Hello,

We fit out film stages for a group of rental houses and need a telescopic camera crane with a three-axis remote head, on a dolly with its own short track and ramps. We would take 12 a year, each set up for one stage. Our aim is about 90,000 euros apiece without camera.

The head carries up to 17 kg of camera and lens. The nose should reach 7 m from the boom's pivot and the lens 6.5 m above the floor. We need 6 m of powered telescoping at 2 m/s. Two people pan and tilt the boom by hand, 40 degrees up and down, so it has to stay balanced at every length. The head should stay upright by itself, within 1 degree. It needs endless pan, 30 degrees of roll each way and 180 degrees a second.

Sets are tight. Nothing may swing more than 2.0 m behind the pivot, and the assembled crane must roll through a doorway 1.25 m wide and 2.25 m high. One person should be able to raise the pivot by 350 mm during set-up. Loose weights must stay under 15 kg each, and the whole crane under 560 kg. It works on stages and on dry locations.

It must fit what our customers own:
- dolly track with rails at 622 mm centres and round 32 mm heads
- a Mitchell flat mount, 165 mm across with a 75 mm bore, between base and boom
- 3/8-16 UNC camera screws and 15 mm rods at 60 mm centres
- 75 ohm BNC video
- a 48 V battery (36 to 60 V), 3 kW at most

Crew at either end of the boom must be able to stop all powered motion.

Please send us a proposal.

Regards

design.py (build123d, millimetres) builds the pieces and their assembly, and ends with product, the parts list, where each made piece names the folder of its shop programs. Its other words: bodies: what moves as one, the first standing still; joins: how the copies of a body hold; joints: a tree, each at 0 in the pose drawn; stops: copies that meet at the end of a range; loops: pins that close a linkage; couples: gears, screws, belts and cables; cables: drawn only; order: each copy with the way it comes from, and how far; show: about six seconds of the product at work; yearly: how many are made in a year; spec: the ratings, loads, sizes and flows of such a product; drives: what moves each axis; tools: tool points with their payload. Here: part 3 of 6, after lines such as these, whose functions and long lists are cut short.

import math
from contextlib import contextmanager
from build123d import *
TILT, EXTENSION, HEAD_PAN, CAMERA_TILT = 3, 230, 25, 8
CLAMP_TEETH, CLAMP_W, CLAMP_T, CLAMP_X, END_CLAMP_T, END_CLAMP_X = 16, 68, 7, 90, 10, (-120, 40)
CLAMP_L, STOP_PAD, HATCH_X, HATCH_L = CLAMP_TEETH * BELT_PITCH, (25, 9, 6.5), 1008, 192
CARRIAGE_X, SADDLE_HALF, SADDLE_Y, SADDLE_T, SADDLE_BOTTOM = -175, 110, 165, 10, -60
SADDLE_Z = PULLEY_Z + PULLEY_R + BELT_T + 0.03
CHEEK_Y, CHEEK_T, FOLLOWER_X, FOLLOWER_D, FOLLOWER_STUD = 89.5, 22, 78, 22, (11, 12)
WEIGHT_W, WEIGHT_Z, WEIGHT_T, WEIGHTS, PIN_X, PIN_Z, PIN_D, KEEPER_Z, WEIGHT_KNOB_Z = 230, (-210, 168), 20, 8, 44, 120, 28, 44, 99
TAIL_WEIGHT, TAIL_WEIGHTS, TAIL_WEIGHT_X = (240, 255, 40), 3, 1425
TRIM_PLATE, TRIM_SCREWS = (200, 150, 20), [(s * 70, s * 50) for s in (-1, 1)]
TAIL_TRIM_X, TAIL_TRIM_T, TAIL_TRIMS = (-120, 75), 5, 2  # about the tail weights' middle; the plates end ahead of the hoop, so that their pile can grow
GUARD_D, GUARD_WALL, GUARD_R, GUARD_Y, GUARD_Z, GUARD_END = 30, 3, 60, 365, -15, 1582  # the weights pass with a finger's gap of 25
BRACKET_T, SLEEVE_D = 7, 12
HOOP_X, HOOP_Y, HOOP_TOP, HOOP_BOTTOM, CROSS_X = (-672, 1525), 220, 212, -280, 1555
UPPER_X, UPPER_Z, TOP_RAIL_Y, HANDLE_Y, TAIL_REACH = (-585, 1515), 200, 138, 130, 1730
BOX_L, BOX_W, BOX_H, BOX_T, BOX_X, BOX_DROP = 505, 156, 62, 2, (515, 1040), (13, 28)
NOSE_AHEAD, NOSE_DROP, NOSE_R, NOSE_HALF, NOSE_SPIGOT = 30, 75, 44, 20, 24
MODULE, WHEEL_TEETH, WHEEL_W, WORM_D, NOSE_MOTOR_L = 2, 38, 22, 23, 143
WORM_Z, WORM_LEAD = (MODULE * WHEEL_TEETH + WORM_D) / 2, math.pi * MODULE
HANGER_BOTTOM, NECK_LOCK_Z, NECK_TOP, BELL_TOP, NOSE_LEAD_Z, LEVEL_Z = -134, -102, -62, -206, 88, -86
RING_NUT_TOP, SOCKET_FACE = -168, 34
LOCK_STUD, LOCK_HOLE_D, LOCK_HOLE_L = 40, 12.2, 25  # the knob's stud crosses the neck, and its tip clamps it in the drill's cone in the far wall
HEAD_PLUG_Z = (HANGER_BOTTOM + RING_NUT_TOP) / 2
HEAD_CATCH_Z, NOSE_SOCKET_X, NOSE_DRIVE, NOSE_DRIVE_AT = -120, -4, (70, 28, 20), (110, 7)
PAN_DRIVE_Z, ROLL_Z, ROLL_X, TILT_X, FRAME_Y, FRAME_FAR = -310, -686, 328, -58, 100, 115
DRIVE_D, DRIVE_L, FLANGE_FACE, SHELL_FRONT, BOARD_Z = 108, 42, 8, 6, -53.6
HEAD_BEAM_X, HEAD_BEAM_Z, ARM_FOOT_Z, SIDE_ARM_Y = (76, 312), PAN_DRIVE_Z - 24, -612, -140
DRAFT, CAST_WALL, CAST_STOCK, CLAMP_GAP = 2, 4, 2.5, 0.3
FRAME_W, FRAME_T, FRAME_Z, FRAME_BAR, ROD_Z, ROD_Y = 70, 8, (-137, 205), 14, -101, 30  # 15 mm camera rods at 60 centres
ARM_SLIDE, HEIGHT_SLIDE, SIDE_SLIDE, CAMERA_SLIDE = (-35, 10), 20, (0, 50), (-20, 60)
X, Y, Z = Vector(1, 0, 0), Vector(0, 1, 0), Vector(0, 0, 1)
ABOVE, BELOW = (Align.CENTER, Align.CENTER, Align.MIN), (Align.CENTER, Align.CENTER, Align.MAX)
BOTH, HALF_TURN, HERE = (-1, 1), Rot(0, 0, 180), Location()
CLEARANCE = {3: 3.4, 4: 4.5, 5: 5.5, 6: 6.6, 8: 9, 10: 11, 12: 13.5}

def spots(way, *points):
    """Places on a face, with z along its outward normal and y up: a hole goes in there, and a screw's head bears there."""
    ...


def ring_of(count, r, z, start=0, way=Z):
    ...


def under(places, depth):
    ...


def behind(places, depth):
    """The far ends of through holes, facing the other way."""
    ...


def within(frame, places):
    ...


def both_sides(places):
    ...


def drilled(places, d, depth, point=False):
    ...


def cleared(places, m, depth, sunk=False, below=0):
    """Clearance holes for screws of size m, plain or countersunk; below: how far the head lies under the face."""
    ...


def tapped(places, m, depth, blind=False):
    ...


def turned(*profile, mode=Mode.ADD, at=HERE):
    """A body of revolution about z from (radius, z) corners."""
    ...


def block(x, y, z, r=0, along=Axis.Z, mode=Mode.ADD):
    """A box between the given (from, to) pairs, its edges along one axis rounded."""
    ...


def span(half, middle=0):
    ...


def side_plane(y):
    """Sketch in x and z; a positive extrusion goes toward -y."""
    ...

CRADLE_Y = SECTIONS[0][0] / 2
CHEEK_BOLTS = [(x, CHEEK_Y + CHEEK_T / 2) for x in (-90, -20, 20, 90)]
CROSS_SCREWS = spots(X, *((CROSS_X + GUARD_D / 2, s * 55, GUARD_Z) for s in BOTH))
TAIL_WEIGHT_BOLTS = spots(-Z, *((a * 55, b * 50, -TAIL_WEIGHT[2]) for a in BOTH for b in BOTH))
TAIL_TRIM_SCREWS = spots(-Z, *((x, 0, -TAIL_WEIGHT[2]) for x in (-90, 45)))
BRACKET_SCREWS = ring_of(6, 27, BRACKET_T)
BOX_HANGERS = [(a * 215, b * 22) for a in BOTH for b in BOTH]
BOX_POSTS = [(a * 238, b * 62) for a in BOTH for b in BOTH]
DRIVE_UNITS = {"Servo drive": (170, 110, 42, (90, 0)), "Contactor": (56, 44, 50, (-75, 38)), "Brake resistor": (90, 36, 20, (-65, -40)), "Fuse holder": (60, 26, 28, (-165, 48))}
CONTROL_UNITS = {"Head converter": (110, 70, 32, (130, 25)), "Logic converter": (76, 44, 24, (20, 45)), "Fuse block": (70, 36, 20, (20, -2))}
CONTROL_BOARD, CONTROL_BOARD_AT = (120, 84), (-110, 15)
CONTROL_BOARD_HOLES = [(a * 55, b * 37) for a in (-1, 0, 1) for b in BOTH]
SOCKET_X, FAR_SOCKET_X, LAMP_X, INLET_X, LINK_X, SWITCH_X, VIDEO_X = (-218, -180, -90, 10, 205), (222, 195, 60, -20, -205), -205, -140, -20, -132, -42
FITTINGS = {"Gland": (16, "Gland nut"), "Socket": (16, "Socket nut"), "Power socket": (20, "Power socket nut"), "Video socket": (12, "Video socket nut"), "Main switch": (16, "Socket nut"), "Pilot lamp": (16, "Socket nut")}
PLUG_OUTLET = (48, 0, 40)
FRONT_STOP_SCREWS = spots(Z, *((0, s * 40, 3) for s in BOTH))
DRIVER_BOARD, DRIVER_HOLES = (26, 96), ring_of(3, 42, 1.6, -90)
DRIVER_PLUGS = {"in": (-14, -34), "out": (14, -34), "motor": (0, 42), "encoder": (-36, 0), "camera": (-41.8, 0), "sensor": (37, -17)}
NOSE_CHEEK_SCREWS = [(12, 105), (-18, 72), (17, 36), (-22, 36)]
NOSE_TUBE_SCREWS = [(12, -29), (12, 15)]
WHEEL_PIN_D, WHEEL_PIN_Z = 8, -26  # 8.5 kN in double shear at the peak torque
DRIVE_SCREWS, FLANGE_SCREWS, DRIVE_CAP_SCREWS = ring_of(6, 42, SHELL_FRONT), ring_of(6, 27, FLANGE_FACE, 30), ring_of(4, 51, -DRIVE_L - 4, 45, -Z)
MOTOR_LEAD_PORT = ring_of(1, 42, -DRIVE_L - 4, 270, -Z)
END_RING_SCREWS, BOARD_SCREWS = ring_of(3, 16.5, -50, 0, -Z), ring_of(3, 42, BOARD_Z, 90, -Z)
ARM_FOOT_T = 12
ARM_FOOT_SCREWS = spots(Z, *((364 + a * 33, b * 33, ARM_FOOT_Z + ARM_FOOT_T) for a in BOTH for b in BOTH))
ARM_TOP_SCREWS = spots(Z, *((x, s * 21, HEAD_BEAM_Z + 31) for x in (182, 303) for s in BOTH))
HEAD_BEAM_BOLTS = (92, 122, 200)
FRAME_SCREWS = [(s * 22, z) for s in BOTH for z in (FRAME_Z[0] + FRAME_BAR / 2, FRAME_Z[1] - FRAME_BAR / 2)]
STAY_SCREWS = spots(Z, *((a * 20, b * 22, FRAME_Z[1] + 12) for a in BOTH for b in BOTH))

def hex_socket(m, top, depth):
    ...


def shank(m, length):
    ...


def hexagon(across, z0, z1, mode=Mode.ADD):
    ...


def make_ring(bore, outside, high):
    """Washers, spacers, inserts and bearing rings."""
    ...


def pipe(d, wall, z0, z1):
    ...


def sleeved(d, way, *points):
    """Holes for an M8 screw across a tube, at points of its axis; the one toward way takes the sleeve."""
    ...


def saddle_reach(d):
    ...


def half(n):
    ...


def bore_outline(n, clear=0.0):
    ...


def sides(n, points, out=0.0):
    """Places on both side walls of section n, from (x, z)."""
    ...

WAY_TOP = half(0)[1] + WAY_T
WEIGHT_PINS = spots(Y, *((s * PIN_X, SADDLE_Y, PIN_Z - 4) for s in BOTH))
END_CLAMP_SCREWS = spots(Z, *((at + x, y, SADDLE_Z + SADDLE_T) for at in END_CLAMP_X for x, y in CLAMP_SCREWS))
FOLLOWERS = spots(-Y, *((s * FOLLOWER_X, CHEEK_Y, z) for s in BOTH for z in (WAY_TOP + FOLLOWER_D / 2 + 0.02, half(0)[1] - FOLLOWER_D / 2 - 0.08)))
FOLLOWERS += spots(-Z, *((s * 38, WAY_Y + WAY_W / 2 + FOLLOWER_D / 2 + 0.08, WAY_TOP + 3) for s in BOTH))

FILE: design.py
def make_carriage_saddle():
    top = SADDLE_Z + SADDLE_T
    with BuildPart() as p:
        with BuildSketch(Plane.YZ.offset(-SADDLE_HALF)) as s:
            Polygon((-SADDLE_Y, SADDLE_BOTTOM), (SADDLE_T - SADDLE_Y, SADDLE_BOTTOM), (SADDLE_T - SADDLE_Y, SADDLE_Z), (SADDLE_Y - SADDLE_T, SADDLE_Z), (SADDLE_Y - SADDLE_T, SADDLE_BOTTOM), (SADDLE_Y, SADDLE_BOTTOM), (SADDLE_Y, top), (-SADDLE_Y, top), align=None)
            fillet(s.vertices().group_by(Axis.Y)[-2], 12)
            fillet(s.vertices().group_by(Axis.Y)[-1], 12 + SADDLE_T)
        extrude(amount=2 * SADDLE_HALF)
        block((END_CLAMP_X[0] - CLAMP_L / 2, END_CLAMP_X[1] + CLAMP_L / 2), span(CLAMP_W / 2), (SADDLE_Z, top), 5)
        cleared(both_sides(spots(Z, *((x, y, top) for x, y in CHEEK_BOLTS))), 8, SADDLE_T)
        cleared(END_CLAMP_SCREWS, 5, SADDLE_T, sunk=True)
        drilled(both_sides(WEIGHT_PINS), 12.2, SADDLE_T)
        tapped(both_sides(spots(Y, (0, SADDLE_Y, KEEPER_Z), (0, SADDLE_Y, WEIGHT_KNOB_Z))) + spots(Z, *((x, y, top) for x, y in TRIM_SCREWS)), 10, SADDLE_T)
    return p.part


def make_carriage_cheek():
    """The far one. Each cam follower's hole is reamed for the stud's plain shank."""
    with BuildPart() as p:
        block(span(SADDLE_HALF - 5), (CHEEK_Y, CHEEK_Y + CHEEK_T), (68, SADDLE_Z), 4, Axis.Y)
        block(span(60), (CHEEK_Y, CHEEK_Y + CHEEK_T), (50, WAY_TOP + 3), 6.5, Axis.Y, Mode.SUBTRACT)
        tapped(FOLLOWERS[:4], 10, CHEEK_T)
        drilled(FOLLOWERS[4:], 10, sum(FOLLOWER_STUD) + 2)
        drilled(FOLLOWERS[4:], 9, sum(FOLLOWER_STUD) + 5, point=True)
        tapped(spots(Z, *((x, y, SADDLE_Z) for x, y in CHEEK_BOLTS)), 8, 18, blind=True)
    return p.part


def make_cam_follower():
    with BuildPart() as p:
        turned(*shank(10, sum(FOLLOWER_STUD)), (5, 0), (8, 0), (8, 0.6), (FOLLOWER_D / 2, 0.6), (FOLLOWER_D / 2, 12.6), (8, 12.6), (8, 13), (0, 13))
        hex_socket(6, 13, 3)
    return p.part


def make_weight_pin():
    length = WEIGHTS * WEIGHT_T
    with BuildPart() as p:
        turned((0, -26), (5, -26), (6, -25), (6, -9), (4.8, -9), (4.8, -5), (6, -5), (6, 0), (PIN_D / 2 - 0.2, 0), (PIN_D / 2 - 0.2, length - 4), (PIN_D / 2 - 3, length), (0, length))
        drilled(spots(X, (PIN_D / 2, 0, length - 16)), 6.5, PIN_D)
    return p.part


def make_weight():
    with BuildPart() as p:
        with BuildSketch(side_plane(WEIGHT_T)):
            with Locations((0, sum(WEIGHT_Z) / 2)):
                RectangleRounded(WEIGHT_W, WEIGHT_Z[1] - WEIGHT_Z[0], 6)
            with Locations((0, PIN_Z - 4 + PIN_D / 2 - 0.2)):
                RectangleRounded(2 * PIN_X + PIN_D + 0.4, 62, PIN_D / 2 - 0.2, align=(Align.CENTER, Align.MAX), mode=Mode.SUBTRACT)
        extrude(amount=WEIGHT_T)
        drilled(spots(Y, (0, WEIGHT_T, KEEPER_Z)), 11.5, WEIGHT_T)
    return p.part


def make_weight_bar():
    """Lies across the hand slot, and lets a knob draw the stack tight."""
    with BuildPart() as p:
        block(span(70), span(10), (0, 6), 4)
        cleared(spots(Z, (0, 0, 6)), 10, 6)
    return p.part


def make_trim_plate():
    """Each further kilogram of camera takes 4 kg more of these plates and 2 kg more of the tail's, both on longer screws.
    For the rated camera the crane's kit holds eight more of these and ten more of the tail's."""
    with BuildPart() as p:
        block(span(TRIM_PLATE[0] / 2), span(TRIM_PLATE[1] / 2), (0, TRIM_PLATE[2]), 10)
        cleared(spots(Z, *((x, y, TRIM_PLATE[2]) for x, y in TRIM_SCREWS)), 10, TRIM_PLATE[2])
    return p.part


def make_tail_weight():
    with BuildPart() as p:
        Box(*TAIL_WEIGHT, align=BELOW)
        drilled(TAIL_WEIGHT_BOLTS, 12, TAIL_WEIGHT[2])
        tapped(TAIL_TRIM_SCREWS, 10, 24, blind=True)
    return p.part


def make_tail_trim_plate():
    top = -TAIL_WEIGHT[2]
    with BuildPart() as p:
        block(TAIL_TRIM_X, span(TAIL_WEIGHT[1] / 2), (top - TAIL_TRIM_T, top), 6)
        drilled(under(TAIL_WEIGHT_BOLTS, -TAIL_TRIM_T), 18, TAIL_TRIM_T)
        cleared(under(TAIL_TRIM_SCREWS, -TAIL_TRIM_T), 10, TAIL_TRIM_T)
    return p.part


# ---------------------------------------------------------------- guard rails
def bent_tube(*corners):
    with BuildLine(mode=Mode.PRIVATE) as path:
        FilletPolyline(*corners, radius=GUARD_R)
    with BuildSketch(Plane(origin=corners[0], z_dir=Vector(corners[1]) - Vector(corners[0])), mode=Mode.PRIVATE) as ring:
        Circle(GUARD_D / 2)
        Circle(GUARD_D / 2 - GUARD_WALL, mode=Mode.SUBTRACT)
    sweep(ring.sketch, path=path.wire())


def bow(half_width, high):
    """Corners of an upturned U that stands on saddles."""
    foot = saddle_reach(GUARD_D)
    return (-half_width, 0, foot), (-half_width, 0, high), (half_width, 0, high), (half_width, 0, foot)


LOWER_RAIL = ((HOOP_X[0], CRADLE_Y + BRACKET_T, 0), (HOOP_X[0], GUARD_Y, 0), (GUARD_END, GUARD_Y, 0))
UPPER_RAIL, FRONT_HOOP, HANDLE = bow((UPPER_X[1] - UPPER_X[0]) / 2, UPPER_Z - GUARD_Z), bow(HOOP_Y, HOOP_TOP - GUARD_Z), bow(HANDLE_Y, TAIL_REACH - CROSS_X - GUARD_D / 2)
REAR_HOOP = ((0, 0, HOOP_BOTTOM), (HOOP_Y, 0, HOOP_BOTTOM), (HOOP_Y, 0, HOOP_TOP), (0, 0, HOOP_TOP))


def make_lower_rail(s):
    """s = -1: the near one, which is bent alike and fitted turned over."""
    with BuildPart() as p:
        bent_tube(*LOWER_RAIL)
        cleared(spots(Z, (HOOP_X[0], CRADLE_Y + 40, GUARD_D / 2)), 8, GUARD_D)
        sleeved(GUARD_D, Z * -s, (HOOP_X[0], HOOP_Y, 0), *((x, GUARD_Y, 0) for x in UPPER_X))
        sleeved(GUARD_D, Y, (CROSS_X, GUARD_Y, 0))
    return p.part


def make_upper_rail():
    with BuildPart() as p:
        bent_tube(*UPPER_RAIL)
    return p.part


def make_front_hoop():
    with BuildPart() as p:
        bent_tube(*FRONT_HOOP)
        sleeved(GUARD_D, Z, *((s * TOP_RAIL_Y, 0, HOOP_TOP - GUARD_Z) for s in BOTH))
    return p.part


def make_rear_hoop(s):
    """One of the two halves, which are welded end to end; s = -1: the near one."""
    with BuildPart() as p:
        bent_tube(*REAR_HOOP)
        sleeved(GUARD_D, Z, (TOP_RAIL_Y, 0, HOOP_TOP))
        sleeved(GUARD_D, Y * s, (HOOP_Y, 0, GUARD_Z))
    return p.part


def make_hoop_foot():
    with BuildPart() as p:
        block(span(12), span(25), (-GUARD_D / 2 - 6, -10), 5)
        Cylinder(GUARD_D / 2, 60, rotation=(90, 0, 0), mode=Mode.SUBTRACT)
    return p.part


def make_tail_handle():
    with BuildPart() as p:
        bent_tube(*HANDLE)
    return p.part


def make_cross_bar():
    with BuildPart() as p:
        pipe(GUARD_D, GUARD_WALL, *span(GUARD_Y - saddle_reach(GUARD_D)))
        sleeved(GUARD_D, X, *((0, 0, s * y) for s in BOTH for y in (CROSS_SCREWS[1].position.Y, HOOP_Y)))
        sleeved(GUARD_D, -X, *((0, 0, s * HANDLE_Y) for s in BOTH))
    return p.part


def make_top_rail():
    with BuildPart() as p:
        pipe(GUARD_D, GUARD_WALL, HOOP_X[0] - 22, HOOP_X[1] + 22)
        cleared(spots(X, *((GUARD_D / 2, 0, x) for x in HOOP_X)), 8, 6)
    return p.part


def make_rail_plug():
    with BuildPart() as p:
        r = GUARD_D / 2
        turned((0, -40), (r - GUARD_WALL - 1, -40), (r - GUARD_WALL - 0.05, -39), (r - GUARD_WALL - 0.05, 0), (r, 0), (r, 2), (r - 2, 4), (0, 4))
        tapped(spots(X, (r, 0, -22)), 8, GUARD_D)
    return p.part


def make_rail_bracket():
    with BuildPart() as p:
        r = GUARD_D / 2 - GUARD_WALL - 0.1
        turned((0, 0), (35, 0), (35, BRACKET_T), (r, BRACKET_T), (r, 59), (r - 1, 60), (0, 60))
        cleared(BRACKET_SCREWS, 5, BRACKET_T)
        tapped(spots(Y, (0, r, 40)), 8, 2 * r)
    return p.part


# ---------------------------------------------------------------- electronics boxes
def folded(plane, width, high, length):
    """A U of sheet with its web at 0 and its legs toward the sketch's -y."""
    with BuildSketch(plane, mode=Mode.PRIVATE) as s:
        w = width / 2
        Polygon((-w, -high), (BOX_T - w, -high), (BOX_T - w, -BOX_T), (w - BOX_T, -BOX_T), (w - BOX_T, -high), (w, -high), (w, 0), (-w, 0), align=None)
        fillet(s.vertices().group_by(Axis.Y)[-2], BOX_T)
        fillet(s.vertices().group_by(Axis.Y)[-1], 2 * BOX_T)
    extrude(s.sketch, amount=length / 2, both=True)


def unit_screws(length, at=(0, 0), z=0):
    return spots(Z, *((at[0] + s * (length / 2 - 9), at[1], z) for s in BOTH))


def panel(x, side=-1):
    return spots(Y * side, (x, side * BOX_W / 2, -BOX_H / 2 - 2))[0]


def make_chassis(drive):
    with BuildPart() as p:
        folded(Plane.YZ, BOX_W, BOX_H, BOX_L)
        cleared(spots(Z, *((x, y, 0) for x, y in BOX_HANGERS)), 5, BOX_T)
        cleared(spots(Z, *((x, y, 0) for x, y in BOX_POSTS)), 4, BOX_T)
        for length, _, _, at in (DRIVE_UNITS if drive else CONTROL_UNITS).values():
            cleared(unit_screws(length, at), 4, BOX_T)
        if not drive:
            drilled(spots(Z, *((CONTROL_BOARD_AT[0] + x, CONTROL_BOARD_AT[1] + y, 0) for x, y in CONTROL_BOARD_HOLES)), 4.2, BOX_T)
        for fitting, place in box_ports(drive):
            drilled([place], FITTINGS[fitting][0] + 0.3, BOX_T)
        for k in range(8):
            block(span(2, 95 + 12 * k), span(BOX_W), span(14, -BOX_H / 2 - 2), 1.9, Axis.Y, Mode.SUBTRACT)
    return p.part


def box_ports(drive):
    """The supply and the motor's power are wired fast, through glands."""
    if drive:
        return [("Gland", panel(INLET_X)), ("Power socket", panel(LINK_X)), ("Pilot lamp", panel(LAMP_X)), ("Gland", panel(FAR_SOCKET_X[0], 1)), *(("Socket", panel(x, 1)) for x in FAR_SOCKET_X[1:])]
    return [*(("Power socket", panel(x)) for x in SOCKET_X[::4]), *(("Socket", panel(x)) for x in SOCKET_X[1:4]), ("Video socket", panel(VIDEO_X)), ("Main switch", panel(SWITCH_X))]


def make_box_cover():
    with BuildPart() as p:
        folded(Plane(origin=(0, 0, 0), x_dir=X, z_dir=Y), BOX_L, BOX_H - BOX_T - 3, BOX_W - 2 * BOX_T - 0.6)
        cleared(spots(-Z, *((x, y, 0) for x, y in BOX_POSTS)), 4, BOX_T)
    return p.part


def make_box_post():
    with BuildPart() as p:
        hexagon(8, 0, BOX_H - 2 * BOX_T)
        Hole(2)
    return p.part


def make_box_unit(length, wide, high, _=None):
    """A bought unit that hangs under the chassis, with its row of terminals."""
    with BuildPart() as p:
        block(span(length / 2), span(wide / 2), (8 - high, 0), 3)
        block(span(length / 2 - 6), (2 - wide / 2, 14 - wide / 2), (-high, 8 - high))
        tapped(unit_screws(length), 4, 9)
    return p.part


def make_control_board():
    with BuildPart() as p:
        block(span(CONTROL_BOARD[0] / 2), span(CONTROL_BOARD[1] / 2), (0, 1.6))
        drilled(spots(Z, *((x, y, 1.6) for x, y in CONTROL_BOARD_HOLES)), 3.2, 1.6)
    return p.part


def make_socket(d=16):
    with BuildPart() as p:
        r = d / 2
        turned((0, -0.75 * d), (r, -0.75 * d), (r, 0), (r + 3, 0), (r + 3, 2), (r + 1.5, 2), (r + 1.5, 16), (r - 2, 24), (0, 24))
    return p.part


def make_power_socket():
    with BuildPart() as p:
        turned((0, -12), (10, -12), (10, 0), (13, 0), (13, 4), (11.5, 4), (11.5, 20), (0, 20))
    return p.part

def make_power_plug():
    """About its socket's flange, with its outlet toward x."""
    reach, _, high = PLUG_OUTLET
    with BuildPart() as p:
        turned((11.5, 8), (13.5, 8), (13.5, 26), (12, 26), (12, high + 8), (8, high + 12), (0, high + 12), (0, 20), (11.5, 20))
        turned((0, 0), (11, 0), (11, reach - 12), (8, reach), (0, reach), at=spots(X, (0, 0, high))[0])
    return p.part


def make_video_socket():
    with BuildPart() as p:
        turned((0, -12), (6, -12), (6, 0), (8, 0), (8, 3), (4.8, 3), (4.8, 15), (4.15, 15), (4.15, 7), (0, 7))
        add([Solid.make_cylinder(1, 1.2, Plane(origin=(s * 4.3, 0, 11), z_dir=X * s)) for s in BOTH])
    return p.part


def make_pilot_lamp():
    with BuildPart() as p:
        turned((0, -20), (8, -20), (8, 0), (11, 0), (11, 3), (9, 3), (8, 8), (4, 10), (0, 10))
    return p.part


def make_stop_box():
    with BuildPart() as p:
        block(span(32), span(32), (0, 44), 6)
        block(span(10), span(46), (0, 3), 4)
        drilled(spots(Z, (0, 0, 44)), 22, 34)
        cleared(FRONT_STOP_SCREWS, 4, 3)
    return p.part


def make_main_switch():
    with BuildPart() as p:
        turned((0, -20), (8, -20), (8, 0), (0, 0))
        block(span(16), span(14), (0, 3), 2)
        block(span(9), span(7), (3, 7), 1.5)
    return p.part


def make_gland():
    with BuildPart() as p:
        turned((0, -8), (8, -8), (8, 0), (7.6, 0), (7.6, 5.5), (10.6, 5.5), (10.6, 19), (7.6, 25), (0, 25))
        hexagon(19, 0, 3.5)
        Hole(5.2)
    return p.part


def make_supply_plug():
    with BuildPart() as p:
        block((0, 48), span(18), (0, 16), 2)
        block((36, 48), span(15), (8, 14), mode=Mode.SUBTRACT)
    return p.part


def make_panel_nut(d):
    with BuildPart() as p:
        hexagon(d + 4, 0, 3)
        Hole(d / 2)
    return p.part


def make_stop_button():
    with BuildPart() as p:
        turned((0, -34), (11, -34), (11, 0), (14.5, 0), (14.5, 6), (9, 6), (9, 13), (18, 15), (18, 21), (12, 26), (0, 27))
    return p.part


# ---------------------------------------------------------------- levelling nose
WORM_AXIS = Location(Plane(origin=(0, 0, WORM_Z), x_dir=-Z, z_dir=X))
NOSE_TOP, NOSE_FLOOR, NOSE_BACK = NOSE_DROP + half(4)[1], NOSE_DROP - half(4)[1], NOSE_AHEAD + NOSE_SPIGOT
NOSE_FRONT = [(NOSE_AHEAD, NOSE_TOP), (0, NOSE_TOP), (-NOSE_R, 68)]
WORM_CAP_T, WORM_HUB = 5, 8.5
WORM_CAP_SCREWS = spots(-X, *((-NOSE_R - WORM_CAP_T, s * 14.5, WORM_Z + t * 14) for s in BOTH for t in BOTH))
WORM_HEXAGON, WORM_SOCKET = 7, 22  # across flats, and deep: the peak torque presses the flats with 80 MPa
NOSE_MOTOR_SCREWS = spots(X, *((NOSE_BACK + 5, s * 12, WORM_Z + 24) for s in BOTH))
NOSE_DAMPER = spots(-Y, (-13, -NOSE_HALF - 10, -14))  # its tip rubs the hanger's boss and stills the worm's backlash
NOSE_STOP_T = 6
NOSE_STOP = spots(Z, (10, 0, NOSE_TOP + NOSE_STOP_T))[0]  # with the boom closed, its box stands 12 ahead of the last collar
NOSE_STOP_SCREWS = spots(Z, *((22, s * 10, NOSE_TOP + NOSE_STOP_T) for s in BOTH))


def nose_socket(s):
    return spots(Y * s, (NOSE_SOCKET_X, s * (NOSE_HALF + 10), NOSE_LEAD_Z))


def make_nose_block():
    with BuildPart() as p:
        with BuildSketch(side_plane(NOSE_HALF)):
            Polygon(*NOSE_FRONT, (-NOSE_R, NOSE_FLOOR), (NOSE_AHEAD, NOSE_FLOOR), align=None)
        extrude(amount=2 * NOSE_HALF)
        extrude(Plane.YZ.offset(NOSE_AHEAD) * Pos(0, NOSE_DROP) * bore_outline(4, 0.15), amount=NOSE_SPIGOT, dir=X)
        block((-31, NOSE_AHEAD + 4), span(WHEEL_W / 2 + 0.5), (NOSE_FLOOR - 5, WORM_Z), 5.2, mode=Mode.SUBTRACT)
        turned((0, -NOSE_R), (14, -NOSE_R), (14, NOSE_R), (11, NOSE_R), (11, NOSE_BACK), (0, NOSE_BACK), at=WORM_AXIS, mode=Mode.SUBTRACT)
        for s in BOTH:
            holes = spots(Y * s, *((x, s * NOSE_HALF, z) for x, z in NOSE_CHEEK_SCREWS))
            tapped(holes[:2], 5, 12, blind=True)
            tapped(holes[2:], 5, 11)
        tapped(within(Pos(NOSE_AHEAD, 0, NOSE_DROP), sides(4, NOSE_TUBE_SCREWS, -3.15)), 5, 8.2, blind=True)
        tapped(under(WORM_CAP_SCREWS, WORM_CAP_T), 4, 9, blind=True)
        tapped(under(NOSE_MOTOR_SCREWS, 5), 3, 7, blind=True)
        tapped(under(NOSE_STOP_SCREWS, NOSE_STOP_T), 5, 8, blind=True)
        drilled(spots(Y, (NOSE_SOCKET_X, NOSE_HALF, NOSE_LEAD_Z)), 15, 2 * NOSE_HALF)
        drilled(spots(X, (NOSE_BACK, 0, NOSE_LEAD_Z)), 11, NOSE_BACK - NOSE_SOCKET_X)
    return p.part


def make_nose_cheek(s):
    with BuildPart() as p:
        with BuildSketch(side_plane(s * (NOSE_HALF + 5))) as k:
            Circle(NOSE_R)
            Polygon(*NOSE_FRONT, (-NOSE_R, 0), (NOSE_R, 0), (NOSE_R, NOSE_FLOOR - 1), (NOSE_AHEAD + 5, NOSE_FLOOR - 1), (NOSE_AHEAD - 0.3, NOSE_FLOOR + 4), (NOSE_AHEAD - 0.3, NOSE_TOP), align=None)
            with Locations((NOSE_AHEAD - 0.3, NOSE_FLOOR - 1)):
                RectangleRounded(40, 40, 3.2, align=(Align.MIN, Align.MIN), mode=Mode.SUBTRACT)
        extrude(amount=5, both=True)
        turned((0, 0), (14.4, 0), (14, -0.4), (14, -7), (12, -7), (12, -10), (0, -10), at=spots(Y * -s, (0, s * NOSE_HALF, 0))[0], mode=Mode.SUBTRACT)
        cleared(spots(Y * s, *((x, s * (NOSE_HALF + 10), z) for x, z in NOSE_CHEEK_SCREWS)), 5, 10, sunk=True)
        tapped(nose_socket(s), 12, 10)
        if s < 0:
            tapped(NOSE_DAMPER, 6, 10)
    return p.part


def make_nose_stop_plate():
    """Lies on the nose block and carries the nose's stop button."""
    with BuildPart() as p:
        block((1, NOSE_AHEAD - 1), span(46), (NOSE_TOP, NOSE_TOP + NOSE_STOP_T), 4)
        cleared(NOSE_STOP_SCREWS, 5, NOSE_STOP_T, sunk=True)
        tapped(within(NOSE_STOP, under(FRONT_STOP_SCREWS, 3)), 4, NOSE_STOP_T)
    return p.part


def make_worm_cap():
    """Takes the worm's forward thrust; peelable shims under it set the end play and are left off"""
    with BuildPart() as p:
        block((-NOSE_R - WORM_CAP_T, -NOSE_R), span(NOSE_HALF), span(20, WORM_Z), 4, Axis.X)
        cleared(WORM_CAP_SCREWS, 4, WORM_CAP_T)
        block((-NOSE_R - 0.8, -NOSE_R), span(10), span(10, WORM_Z), 8, Axis.X, Mode.SUBTRACT)
    return p.part


WORM_THREAD, WORM_PHASE = (-16, 16), -math.radians(TILT) * MODULE * WHEEL_TEETH / 2


def make_worm():
    """Sold with its wheel, hardened and ground, with soft ends that the seller finishes to these sizes."""
    tip, root = WORM_D / 2 + MODULE, WORM_D / 2 - 1.25 * MODULE
    flank = lambda r: WORM_LEAD / 4 + 0.1 + (r - WORM_D / 2) * math.tan(math.radians(20))
    with BuildPart() as p:
        turned((0, -NOSE_R), (5.4, -NOSE_R), (6.005, 0.6 - NOSE_R), (6.005, 8 - NOSE_R), (WORM_HUB, 8 - NOSE_R), (WORM_HUB, WORM_THREAD[0]), (tip, WORM_THREAD[0]), (tip, WORM_THREAD[1]), (WORM_HUB, WORM_THREAD[1]),
               (WORM_HUB, NOSE_R - 8), (6.005, NOSE_R - 8), (6.005, NOSE_R - 0.6), (5.4, NOSE_R), (0, NOSE_R))
        gap = Face(Wire.make_polygon([(r, 0, s * flank(r)) for r, s in ((root, -1), (tip + 0.5, -1), (tip + 0.5, 1), (root, 1))]))
        turn = Solid.sweep(gap, Edge.make_helix(WORM_LEAD, WORM_LEAD, WORM_D / 2), is_frenet=True)
        for k in range(-3, 4):
            add(Pos(0, 0, k * WORM_LEAD + WORM_PHASE) * turn, mode=Mode.SUBTRACT)
        hexagon(WORM_HEXAGON + 0.02, NOSE_R - WORM_SOCKET - 1, NOSE_R, Mode.SUBTRACT)
    return p.part


WHEEL_HELIX = math.degrees(math.atan(MODULE / WORM_D))


def make_worm_wheel():
    """Throated to wrap the worm. At the rated torque its flanks see 360 MPa, of the 660 that aluminium bronze bears."""
    r, pressure = MODULE * WHEEL_TEETH / 2, math.radians(20)
    involute = lambda a: math.tan(a) - a
    thick = lambda q: math.pi / 2 / WHEEL_TEETH + involute(pressure) - involute(math.acos(min(r * math.cos(pressure) / q, 1)))
    radii = [r - 1.25 * MODULE, r - 0.6 * MODULE, r, r + 1.5 * MODULE]
    flank = lambda s, k: [Vector(q, 0).rotate(Axis.Z, math.degrees(s * thick(q)) + 360 * k / WHEEL_TEETH) for q in radii]
    twist = math.degrees(WHEEL_W * math.tan(math.radians(WHEEL_HELIX)) / r)
    edges = []
    for k in range(WHEEL_TEETH):
        a, b = flank(-1, k), flank(1, k)
        edges += [Edge.make_three_point_arc(a[0], a[2], a[3]), Edge.make_line(a[3], b[3]), Edge.make_three_point_arc(b[3], b[2], b[0]), Edge.make_line(b[0], flank(-1, k + 1)[0])]
    with BuildPart() as p:
        add(Solid.extrude_linear_with_rotation(Pos(0, 0, -WHEEL_W / 2) * Rot(0, 0, -twist / 2) * Face(Wire(edges)), (0, 0, 0), (0, 0, WHEEL_W), twist))
        Torus(WORM_Z, WORM_D / 2 - MODULE, mode=Mode.SUBTRACT)
        Hole(7.5)
        with BuildSketch():  # the seller cuts this slot; its flanks fit the driving pin, and its length takes up the scatter of the pin's place
            with Locations((WHEEL_PIN_Z, 0)):
                SlotCenterToCenter(0.6, WHEEL_PIN_D)
        extrude(amount=WHEEL_W, both=True, mode=Mode.SUBTRACT)
    return p.part


def make_hanger():
    with BuildPart() as p:
        with BuildSketch(side_plane(NOSE_HALF - 1)):
            Circle(22)
            Polygon((-22, 0), (-28, -50), (28, -50), (22, 0), align=None)
        extrude(amount=2 * NOSE_HALF - 2)
        block(span(30), span(WHEEL_W / 2 + 0.05), (-46.5, 30), 6.2, Axis.X, Mode.SUBTRACT)
        block(span(28), span(28), (HANGER_BOTTOM, -50))
        drilled(spots(Y, (0, NOSE_HALF, 0)), 15, 2 * NOSE_HALF)
        drilled(spots(Y, (0, NOSE_HALF, WHEEL_PIN_Z)), WHEEL_PIN_D, 2 * NOSE_HALF)
        turned((0, HANGER_BOTTOM), (16.7, HANGER_BOTTOM), (16.05, HANGER_BOTTOM + 0.65), (16.05, NECK_TOP + 2), (0, NECK_TOP + 2), mode=Mode.SUBTRACT)
        tapped(spots(-X, (-28, 0, NECK_LOCK_Z)), 12, 20)
        tapped(HEAD_CATCH, 10, 20)
        tapped(LEVEL_SCREWS, 3, 6, blind=True)
    return p.part


HEAD_SOCKET, HEAD_CATCH, SOCKET_BLOCK_SCREW = spots(-Y, (0, -SOCKET_FACE, HEAD_PLUG_Z)), spots(Y, (0, 28, HEAD_CATCH_Z)), spots(Y, (0, 28, HEAD_PLUG_Z))
LEVEL_SCREWS = spots(X, *((28, s * 20, LEVEL_Z) for s in BOTH))


def make_head_catch():
    """Its spring keeps the pin in the neck, and its solenoid draws it only while the boom is closed.
    Off the closed boom the head and the rated camera leave 440 N m; off the extended one they would leave more than the 1,650 that the track's gauge rights."""
    with BuildPart() as p:
        turned((0, -18), (2, -18), (2.5, -17.5), (2.5, -11.5), (5, -11.5), (5, 0), (6, 0), (6, 5), (11, 5), (11, 42), (9, 44), (0, 44))
        hexagon(14, 0, 5)
    return p.part


def make_socket_block():
    """Stays on the neck, between its ring nuts and the hanger, and carries the head's socket."""
    with BuildPart() as p:
        block(span(28), (-SOCKET_FACE, 28), (RING_NUT_TOP, HANGER_BOTTOM), 6)
        turned((0, RING_NUT_TOP), (16.55, RING_NUT_TOP), (16.05, RING_NUT_TOP + 0.5), (16.05, HANGER_BOTTOM), (0, HANGER_BOTTOM), mode=Mode.SUBTRACT)
        tapped(HEAD_SOCKET, 20, SOCKET_FACE)
        tapped(SOCKET_BLOCK_SCREW, 6, 28)
    return p.part


def make_level_sensor():
    with BuildPart() as p:
        block((28, 32), span(25), span(7, LEVEL_Z), 3, Axis.X)
        block((28, 44), span(15), span(16, LEVEL_Z), 3, Axis.X)
        cleared(under(LEVEL_SCREWS, -4), 3, 4)
    return p.part


def make_nose_motor():
    with BuildPart() as p:
        turned((4.05, NOSE_R + 1), (10.95, NOSE_R + 1), (10.95, NOSE_BACK), (16, NOSE_BACK), (16, NOSE_BACK + NOSE_MOTOR_L), (0, NOSE_BACK + NOSE_MOTOR_L), (0, NOSE_BACK + 100.05), (10.3, NOSE_BACK + 100.05), (10.3, NOSE_BACK + 44.95), (4.05, NOSE_BACK + 44.95))
        block((-30, -8), span(17), (NOSE_BACK, NOSE_BACK + 5), 3)
        cleared(within(WORM_AXIS.inverse(), NOSE_MOTOR_SCREWS), 3, 5)
    return p.part


def make_nose_motor_shaft():
    with BuildPart() as p:
        turned((0, NOSE_R + 0.5), (3.99, NOSE_R + 0.5), (3.99, NOSE_BACK + 45), (10, NOSE_BACK + 45), (10, NOSE_BACK + 100), (0, NOSE_BACK + 100))
        hexagon(WORM_HEXAGON, NOSE_R - WORM_SOCKET, NOSE_R + 0.5)
    return p.part


# ---------------------------------------------------------------- the head's direct drive, with its output toward +z
def make_drive_housing():
    """Housing and cap hold two angular contact bearings back to back, which spreads their support to 56."""
    r = DRIVE_D / 2
    with BuildPart() as p:
        turned((26.4, 0), (r - 0.6, 0), (r, -0.6), (r, -DRIVE_L), (48.5, -DRIVE_L), (48, 0.5 - DRIVE_L), (48, -12), (46, -12), (46, -10.5), (24, -10.5), (24, -9), (26, -9), (26, -0.4))
        tapped(under(DRIVE_SCREWS, SHELL_FRONT), 4, 10.5)
        tapped(under(DRIVE_CAP_SCREWS, 4), 3, 8, blind=True)
    return p.part


def make_drive_cap():
    with BuildPart() as p:
        z = -DRIVE_L
        turned((26.4, z - 4), (DRIVE_D / 2, z - 4), (DRIVE_D / 2, z), (47.98, z), (47.98, z + 2.5), (47.5, z + 3), (30, z + 3), (30, z + 6.5), (24, z + 6.5), (24, z + 5), (26, z + 5), (26, z - 3.6))
        cleared(DRIVE_CAP_SCREWS, 3, 4)
        tapped(under(BOARD_SCREWS, 7.6), 3, 7)
        drilled(MOTOR_LEAD_PORT, 9, 7)
    return p.part


def make_output_shaft():
    with BuildPart() as p:
        turned((12.5, FLANGE_FACE), (32, FLANGE_FACE), (32, 2), (22, 2), (22, -2), (20, -2), (20, -43.3), (19.5, -43.8), (12, -43.8), (12, FLANGE_FACE - 0.5))
        tapped(FLANGE_SCREWS, 5, 6)
        tapped(under(END_RING_SCREWS, 6.2), 3, 8, blind=True)
    return p.part


def make_rotor_hub():
    """It spaces the bearings' inner rings, and is faced at assembly to set their preload."""
    with BuildPart() as p:
        turned((20.02, -9), (22, -9), (22, -11), (30, -11), (30, -13), (27.97, -13), (27.97, -34.5), (27.5, -35), (22, -35), (22, -37), (20.5, -37), (20.02, -36.5))
    return p.part


def make_end_ring():
    with BuildPart() as p:
        turned((12, -44), (21.97, -44), (21.97, -49.6), (21.6, -50), (12, -50))
        cleared(END_RING_SCREWS, 3, 6, sunk=True)
    return p.part


def make_torque_stator():
    with BuildPart() as p:
        turned((36, -14), (38, -12), (47.97, -12), (47.97, -34), (38, -34), (36, -32))
        for place in ring_of(18, 41, -11):
            drilled([place], 3, 24)
    return p.part


def make_read_head():
    with BuildPart() as p:
        block((-40, -27.6), span(8), (-50.5, -DRIVE_L - 4), 1)
    return p.part


def make_driver_board():
    with BuildPart() as p:
        add(make_ring(*DRIVER_BOARD, 1.6))
        drilled(DRIVER_HOLES, 3.2, 1.6)
        drilled(spots(Z, *((x + s * 3.86, y + 1.7, 1.6) for x, y in (DRIVER_PLUGS["in"], DRIVER_PLUGS["out"]) for s in BOTH)), 3, 1.6)  # the plugs' pegs
        drilled(spots(Z, *((x, DRIVER_PLUGS["motor"][1], 1.6) for x in (-6, 0, 6))), 2.1, 1.6)
    return p.part


def make_slip_ring():
    with BuildPart() as p:
        turned((0, 4), (11.97, 4), (11.97, -50), (5.05, -50), (5.05, -38.05), (8, -38.05), (8, -13.95), (0, -13.95))
    return p.part


def make_slip_ring_rotor():
    with BuildPart() as p:
        turned((0, -14), (7.9, -14), (7.9, -38), (5, -38), (5, -75), (0, -75))
        block(span(6), (3.5, 6), (-75, -66), mode=Mode.SUBTRACT)
    return p.part


def drive_room(r, start, corner):
    """Across a shell: three lobes centre the drive and take the cover's screws."""
    with BuildSketch(mode=Mode.PRIVATE) as s:
        Circle(r)
        with PolarLocations(DRIVE_D / 2 + 7.25, 3, start):
            Circle(7, mode=Mode.SUBTRACT)
        fillet([v for v in s.vertices() if any(abs(v.center().sub(Vector(r, 0).rotate(Axis.Z, start + 120 * k)).length) < 10 for k in range(3)) and math.hypot(v.X, v.Y) > r - 0.01], corner)
    return s.sketch


def drive_seat(at=HERE):
    """The holes in a shell's front wall, against which a direct drive is screwed and sheds its heat."""
    drilled([at * Pos(0, 0, SHELL_FRONT)], 68, SHELL_FRONT)
    cleared(within(at, DRIVE_SCREWS), 4, SHELL_FRONT, sunk=True)


def cover_screws(r, z, start=60):
    return ring_of(3, r, z, start, -Z)


PAN_DEPTH, ROLL_DEPTH, TILT_DEPTH, PAN_R, SHELL_R, CHIN = 72, 102, 66, 69, 63, (36, 76)
PAN_COVER_SCREWS, ROLL_COVER_SCREWS, TILT_COVER_SCREWS = cover_screws(62, -PAN_DEPTH - 4), cover_screws(58.5, -ROLL_DEPTH - 4, 0), cover_screws(59, -TILT_DEPTH - 4)


def make_neck():
    foot, top = PAN_DRIVE_Z + FLANGE_FACE, NECK_TOP
    with BuildPart() as p:
        turned((9, foot - 3), (11.5, foot - 3), (11.97, foot - 2.5), (11.97, foot), (32, foot), (32, foot + 6), (22, foot + 6), (22, BELL_TOP - 4), (18.5, BELL_TOP - 4), (18.5, BELL_TOP - 1), (20, BELL_TOP - 1), (20, RING_NUT_TOP - 3), (19, RING_NUT_TOP - 2),
               (16, RING_NUT_TOP - 2), (16, top - 1), (15, top), (9, top))
        cleared(within(Pos(0, 0, PAN_DRIVE_Z), under(FLANGE_SCREWS, -6)), 5, 6)
        drilled(spots(-X, (-16, 0, NECK_LOCK_Z)), LOCK_HOLE_D, LOCK_HOLE_L, point=True)
        drilled(under(HEAD_CATCH, 12), 5.5, 12)
        drilled(under(HEAD_SOCKET, SOCKET_FACE - 16), 14, 16)
    return p.part


def make_ring_nut():
    with BuildPart() as p:
        turned((20, 0), (30, 0), (34, 2.5), (34, 6.5), (30, 9), (20, 9))
        drilled(ring_of(4, 34, 4.5, 45, X), 4.5, 6, point=True)
    return p.part


def make_pan_bell():
    foot = PAN_DRIVE_Z + SHELL_FRONT + 1.5
    with BuildPart() as p:
        turned((PAN_R, foot), (PAN_R, BELL_TOP - 70), (34, BELL_TOP - 30), (34, BELL_TOP), (20.3, BELL_TOP), (20.3, BELL_TOP - 4), (30.5, BELL_TOP - 4), (30.5, BELL_TOP - 31.5), (65.5, BELL_TOP - 71.5), (65.5, foot))
        fillet([e for e in p.edges().filter_by(GeomType.CIRCLE) if e.radius in (PAN_R, 34) and e.center().Z > foot + 1], 3)
    return p.part


def make_pan_can():
    """About the pan drive."""
    z = HEAD_BEAM_Z - PAN_DRIVE_Z
    with BuildPart() as p:
        with BuildSketch(Plane.XY.offset(SHELL_FRONT)) as s:
            Circle(PAN_R)
            Rectangle(136, 42, align=(Align.MIN, Align.CENTER))
            fillet([v for v in s.vertices() if v.X < PAN_R], 8.2)
        extrude(amount=z - 32 - SHELL_FRONT)
        turned((0, 0), (PAN_R, 0), (PAN_R, -PAN_DEPTH), (0, -PAN_DEPTH))
        extrude(drive_room(PAN_R - 5, 60, 8.2), amount=-PAN_DEPTH, mode=Mode.SUBTRACT)
        drive_seat()
        block((HEAD_BEAM_X[0] - 6.5, 150), span(15.05), (z - 25, SHELL_FRONT), 6.2, mode=Mode.SUBTRACT)
        cleared(spots(-Y, *((x, -21, z) for x in HEAD_BEAM_BOLTS[:2])), 6, 42)
        tapped(under(PAN_COVER_SCREWS, 4), 3, 8, blind=True)
    return p.part


def make_pan_cover():
    with BuildPart() as p:
        turned((5.1, -PAN_DEPTH), (PAN_R, -PAN_DEPTH), (PAN_R, -PAN_DEPTH - 2), (PAN_R - 2, -PAN_DEPTH - 4), (5.1, -PAN_DEPTH - 4))
        pipe(DRIVE_D, 3, -PAN_DEPTH, 5 - PAN_DEPTH)
        cleared(PAN_COVER_SCREWS, 3, 4)
        drilled(spots(-Z, (24, 0, -PAN_DEPTH - 4)), 12, 4)
        block(span(6), (3.7, 6), (-PAN_DEPTH - 4, -PAN_DEPTH))  # keeps the slip ring's rotor from turning
    return p.part


def make_head_beam():
    with BuildPart() as p:
        block(HEAD_BEAM_X, span(15), span(25), 2, Axis.X)
        block(HEAD_BEAM_X, span(12), span(22), mode=Mode.SUBTRACT)
        cleared(spots(-Y, *((x, -15, 0) for x in HEAD_BEAM_BOLTS[:2])), 6, 30)
        with BuildSketch(side_plane(15)):  # the curved arm's safety bolt slides in it
            with Locations((HEAD_BEAM_BOLTS[2] + sum(ARM_SLIDE) / 2, 0)):
                SlotCenterToCenter(ARM_SLIDE[1] - ARM_SLIDE[0], CLEARANCE[6])
        extrude(amount=30, mode=Mode.SUBTRACT)
    return p.part


def make_beam_strap():
    """Round the beam, with an eye under it for the two leads."""
    with BuildPart() as p:
        block((142, 162), span(20), (-56, 31), 6, Axis.X)
        block((142, 162), span(15), span(25), 2, Axis.X, Mode.SUBTRACT)
        block((142, 162), span(15), (-52, -30), 5, Axis.X, Mode.SUBTRACT)
    return p.part


def cast_section(wide, deep, r):
    """A rounded rectangle whose sides have draft from the parting, which lies along its x."""
    w, h = wide / 2, deep / 2
    top = w - h * math.tan(math.radians(DRAFT))
    face = Face(Wire.make_polygon([(w, 0), (top, h), (-top, h), (-w, 0), (-top, -h), (top, -h)]))
    return face.fillet_2d(r, [v for v in face.vertices() if abs(v.Y) > 1])


def cast_block(x, half_y, z):
    """With draft from the parting at y = 0."""
    with BuildSketch(side_plane(0), mode=Mode.PRIVATE) as s:
        with Locations((sum(x) / 2, sum(z) / 2)):
            RectangleRounded(x[1] - x[0], z[1] - z[0], 4)
    return extrude(s.sketch, amount=half_y, both=True, taper=DRAFT, mode=Mode.PRIVATE)


# height, front, back
CURVED_ARM = ((ARM_FOOT_Z + 4, 322, 405), (-539, 310, 393), (-469, 290, 372), (-409, 252, 342), (-362, 190, 310))
ARM_FOOT_X, ARM_FOOT_HALF, ARM_SADDLE_X, ARM_SADDLE_HALF, ARM_SADDLE_TOP, ARM_RELIEF_X = (320, 408), 41, (172, 316), 27, HEAD_BEAM_Z + 25 - CLAMP_GAP, (216, 294)
ARM_SLOT_HALF, ARM_PORT_Z = 15.15, -376


def curved_body(wall):
    rows = [(z - wall * (3 if k == 0 else 0.8 if k == len(CURVED_ARM) - 1 else 0), a + wall * (1 + 0.15 * k * k), b - wall * (1 + 0.05 * k)) for k, (z, a, b) in enumerate(CURVED_ARM)]
    return Solid.make_loft([(Pos((a + b) / 2, 0, z) * cast_section(b - a, 52 - 2 * wall, 14 - wall)).outer_wire() for z, a, b in rows])


def curved_arm_outside():
    """As cast, with stock under its foot and over its saddle."""
    foot = cast_block(ARM_FOOT_X, ARM_FOOT_HALF, (ARM_FOOT_Z - CAST_STOCK - 2, ARM_FOOT_Z + ARM_FOOT_T + 1))
    saddle = cast_block(ARM_SADDLE_X, ARM_SADDLE_HALF, (HEAD_BEAM_Z - 32, ARM_SADDLE_TOP + CAST_STOCK + 1.5))
    with BuildPart(mode=Mode.PRIVATE) as p:
        add([curved_body(0), foot, saddle, cast_block((194, 240), 10, (ARM_PORT_Z - 11, HEAD_BEAM_Z - 27))])
        fillet(p.edges(Select.NEW), 2)
    return p.part


def curved_arm_room():
    with BuildPart(mode=Mode.PRIVATE) as p:
        add(curved_body(CAST_WALL))
        add(cast_block(ARM_RELIEF_X, ARM_SLOT_HALF - CAST_STOCK, (HEAD_BEAM_Z - 38, HEAD_BEAM_Z)))
    return p.part


def make_curved_arm():
    with BuildPart() as p:
        add(curved_arm_outside())
        add(curved_arm_room(), mode=Mode.SUBTRACT)
        block((160, 420), span(50), (ARM_FOOT_Z, ARM_SADDLE_TOP), mode=Mode.INTERSECT)
        block((160, 330), span(ARM_SLOT_HALF), (HEAD_BEAM_Z - 25, ARM_SADDLE_TOP), mode=Mode.SUBTRACT)
        cleared(under(ARM_FOOT_SCREWS, -0.5), 5, ARM_FOOT_T + 0.5, sunk=True, below=0.5)
        tapped(under(ARM_TOP_SCREWS, 6 + CLAMP_GAP), 5, 16, blind=True)
        cleared(spots(-Y, (HEAD_BEAM_BOLTS[2], -ARM_SADDLE_HALF, HEAD_BEAM_Z)), 6, 2 * ARM_SADDLE_HALF)
        drilled(spots(-X, (194, 0, ARM_PORT_Z)), 11, 46)
    return p.part


def make_arm_clamp():
    """Clamps the beam in the curved arm's saddle, and covers the head's junction."""
    z = HEAD_BEAM_Z + 25
    with BuildPart() as p:
        block((ARM_SADDLE_X[0], ARM_SADDLE_X[1] - 6), span(ARM_SADDLE_HALF), (z, z + 6), 6)
        block((192, 286), span(24), (z + 6, z + 24), 8)
        fillet(p.edges().group_by(Axis.Z)[-1], 4)
        block((196, 282), span(20), (z, z + 20), 6.2, mode=Mode.SUBTRACT)
        cleared(ARM_TOP_SCREWS, 5, 6)
    return p.part


PAN_DRIVE = Pos(0, 0, PAN_DRIVE_Z)
ROLL_DRIVE = Location(Plane(origin=(ROLL_X, 0, ROLL_Z), x_dir=Z, z_dir=-X))
TILT_DRIVE = Location(Plane(origin=(TILT_X, -FRAME_Y - FLANGE_FACE, ROLL_Z), x_dir=X, z_dir=Y))


def roll_outline():
    """Across the roll drive, with x up: the shell and the chin under it."""
    with BuildSketch(mode=Mode.PRIVATE) as s:
        Circle(SHELL_R)
        RectangleRounded(CHIN[1], 2 * CHIN[0], 14.5, align=(Align.MAX, Align.CENTER))
        fillet([v for v in s.vertices() if v.X < 0 and abs(math.hypot(v.X, v.Y) - SHELL_R) < 0.01], 10.2)
    return s.sketch


def make_roll_shell():
    with BuildPart() as p:
        with BuildSketch(Plane(ROLL_DRIVE).offset(SHELL_FRONT)) as s:
            add(roll_outline())
            Rectangle(ARM_FOOT_Z - ROLL_Z, 2 * ARM_FOOT_HALF, align=(Align.MIN, Align.CENTER))
            fillet([v for v in s.vertices() if v.X > 0 and abs(abs(v.Y) - ARM_FOOT_HALF) < 0.01 and v.X < SHELL_R], 10.2)
        extrude(amount=ROLL_X - SHELL_FRONT - ARM_FOOT_X[1])
        extrude(Plane(ROLL_DRIVE) * roll_outline(), amount=-ROLL_DEPTH)
        with BuildSketch(Plane(ROLL_DRIVE)):
            add(drive_room(SHELL_R - 4.5, 0, 10.2))
            RectangleRounded(CHIN[1] - 4, 2 * CHIN[0] - 8, 10.5, align=(Align.MAX, Align.CENTER))
        extrude(amount=-ROLL_DEPTH, mode=Mode.SUBTRACT)
        drive_seat(ROLL_DRIVE)
        tapped(under(ARM_FOOT_SCREWS, ARM_FOOT_T), 5, 15, blind=True)
        drilled(spots(Z, (386, 0, ARM_FOOT_Z)), 18, 22)
        tapped(within(ROLL_DRIVE, under(ROLL_COVER_SCREWS, 4)), 3, 8, blind=True)
    return p.part


def make_roll_cover():
    z = -ROLL_DEPTH
    with BuildPart() as p:
        extrude(Plane.XY.offset(z) * roll_outline(), amount=-4)
        turned((0, z - 4), (54, z - 4), (44, z - 13), (0, z - 13))
        turned((0, z), (52, z), (52, z - 2), (43, z - 10), (0, z - 10), mode=Mode.SUBTRACT)
        cleared(ROLL_COVER_SCREWS, 3, 4)
        drilled(spots(-Z, (-34, 0, z - 13)), 6, 3)
    return p.part


def make_radio():
    with BuildPart() as p:
        block(span(18), span(13), (-ROLL_DEPTH - 10, -ROLL_DEPTH - 2), 2)
    return p.part


def make_antenna():
    with BuildPart() as p:
        turned((0, -3), (3, -3), (3, 0), (6, 0), (6, 16), (0, 16))
        turned((0, 0), (4.5, 0), (4.5, 45), (2.5, 60), (2, 160), (0, 160), at=Pos(0, 0, 11) * Rot(0, 92, 0))
    return p.part


ELBOW_X, ELBOW_R, ELBOW_START, HUB_FRONT, HUB_FLANGE, SIDE_ARM_CORNER = 285, 70, 120, 74, 10, 23
SIDE_ARM = ((-40, 66, 112), (15, 63, 103), (65, 58, 92), (ELBOW_START, 56, 88))  # along the arm, width, depth
HUB_PLUG_SCREWS = ring_of(3, 39.5, 3, 90)
ARM_HUB, ARM_HOUSING = (Pos(0, 0, -ROLL_Z) * drive for drive in (ROLL_DRIVE, TILT_DRIVE))


def side_arm_body(wall):
    """From the tilt drive, round the elbow, to the hub."""
    sections = [Plane.YZ.offset(x) * Pos(SIDE_ARM_Y, 0) * cast_section(wide - 2 * wall, deep - 2 * wall, SIDE_ARM_CORNER - wall) for x, wide, deep in SIDE_ARM]
    with BuildLine(mode=Mode.PRIVATE) as path:
        FilletPolyline((ELBOW_START, SIDE_ARM_Y, 0), (ELBOW_X, SIDE_ARM_Y, 0), (ELBOW_X, -20, 0), radius=ELBOW_R)
    return [Solid.make_loft([s.outer_wire() for s in sections]), Solid.sweep(sections[-1], path.wire())]


def side_arm_outside():
    with BuildPart(mode=Mode.PRIVATE) as p:
        add(side_arm_body(0))
        turned((0, FLANGE_FACE), (58, FLANGE_FACE), (60, 11), (59, 24), (44, HUB_FRONT), (0, HUB_FRONT), at=ARM_HUB)
        turned((0, SHELL_FRONT), (SHELL_R - 4, SHELL_FRONT), (SHELL_R, 2), (SHELL_R, -TILT_DEPTH), (0, -TILT_DEPTH), at=ARM_HOUSING)
    return p.part


def side_arm_room():
    """As cast, with stock on the tilt drive's seat."""
    floor, r = FLANGE_FACE + HUB_FLANGE, SHELL_R - CAST_WALL
    with BuildPart(mode=Mode.PRIVATE) as p:
        add(side_arm_body(CAST_WALL))
        turned((0, floor), (52, floor), (55, floor + 3), (55, 23.4), (44.6, 58), (41, 62), (35, 62), (35, HUB_FRONT), (0, HUB_FRONT), at=ARM_HUB)
        turned((0, SHELL_FRONT), (34, SHELL_FRONT), (34, -CAST_STOCK), (r - 3, -CAST_STOCK), (r, -CAST_STOCK - 3), (r, 16 - TILT_DEPTH), (55.5, 12 - TILT_DEPTH), (55.5, -TILT_DEPTH), (0, -TILT_DEPTH), at=ARM_HOUSING)
    return p.part


def make_side_arm():
    """About the roll axis: hub, elbow, arm and the tilt drive's shell in one casting."""
    with BuildPart() as p:
        add(side_arm_outside())
        add(side_arm_room(), mode=Mode.SUBTRACT)
        drilled(behind([ARM_HOUSING], CAST_STOCK + 1), DRIVE_D + 0.5, CAST_STOCK + 1)
        drive_seat(ARM_HOUSING)
        drilled([ARM_HUB * Pos(0, 0, FLANGE_FACE + HUB_FLANGE)], 24, HUB_FLANGE)
        cleared(within(ARM_HUB, under(FLANGE_SCREWS, -HUB_FLANGE)), 5, HUB_FLANGE, sunk=True)
        tapped(within(ARM_HUB * Pos(0, 0, HUB_FRONT), under(HUB_PLUG_SCREWS, 3)), 3, 8, blind=True)
        tapped(within(ARM_HOUSING, under(TILT_COVER_SCREWS, 4)), 3, 8, blind=True)
    return p.part


def make_hub_plug():
    """The video lead goes in on the roll axis."""
    with BuildPart() as p:
        turned((31.5, -4), (33.2, -4), (33.8, -3), (33.8, 0), (43.5, 0), (43, 3), (3.5, 3), (2.5, 2), (2.5, 0), (31.5, 0))
        cleared(HUB_PLUG_SCREWS, 3, 3)
    return p.part


AXIS_PLUG = spots(-Z, (0, 0, -TILT_DEPTH - 15))


def make_tilt_cover():
    z = -TILT_DEPTH
    with BuildPart() as p:
        turned((SHELL_R, z), (SHELL_R, z - 4), (54, z - 4), (46, z - 8), (0, z - 8), (0, z))
        with BuildSketch(Plane.XY.offset(z - 3)):
            with Locations((16, 0)):
                SlotCenterToCenter(36, 46)
        boss = extrude(amount=-12, mode=Mode.PRIVATE)
        add(boss.fillet(5, boss.edges().group_by(Axis.Z)[0]))
        turned((0, z), (52, z), (44, z - 5), (0, z - 5), mode=Mode.SUBTRACT)
        cleared(TILT_COVER_SCREWS, 3, 4)
        drilled(AXIS_PLUG, 12, 10)
    return p.part


def make_axis_plug():
    with BuildPart() as p:
        turned((0, -6), (5.2, -6), (5.8, -5), (5.8, 0), (9, 0), (9, 0.8), (6, 2), (0, 2.2))
    return p.part


def make_frame_side():
    """About the tilt axis, its inner face at z = 0."""
    with BuildPart() as p:
        block(span(FRAME_W / 2), (FRAME_Z[0] - HEIGHT_SLIDE - 3, FRAME_Z[1]), (0, FRAME_T), 4)
        drilled(spots(Z, (0, 0, FRAME_T)), 24, FRAME_T)
        cleared(behind(under(FLANGE_SCREWS, FLANGE_FACE - FRAME_T), FRAME_T), 5, FRAME_T, sunk=True)
        cleared(spots(Z, *((x, z, FRAME_T) for x, z in FRAME_SCREWS[1::2])), 5, FRAME_T, sunk=True)
        with BuildSketch():
            with Locations(*FRAME_SCREWS[::2]):
                SlotCenterToCenter(2 * HEIGHT_SLIDE, CLEARANCE[5] + 0.3, rotation=90)
        extrude(amount=FRAME_T, mode=Mode.SUBTRACT)
    return p.part


def cross_member(z):
    ends = FRAME_T - FRAME_Y, FRAME_FAR - FRAME_T
    block(span(FRAME_W / 2), ends, span(FRAME_BAR / 2, z))
    for s, y in zip(BOTH, ends):
        tapped(spots(Y * s, *((x, y, z) for x, _ in FRAME_SCREWS[::2])), 5, 14, blind=True)


def make_frame_bar():
    with BuildPart() as p:
        cross_member(FRAME_SCREWS[1][1])
        tapped(under(STAY_SCREWS, 12), 5, FRAME_BAR)
    return p.part
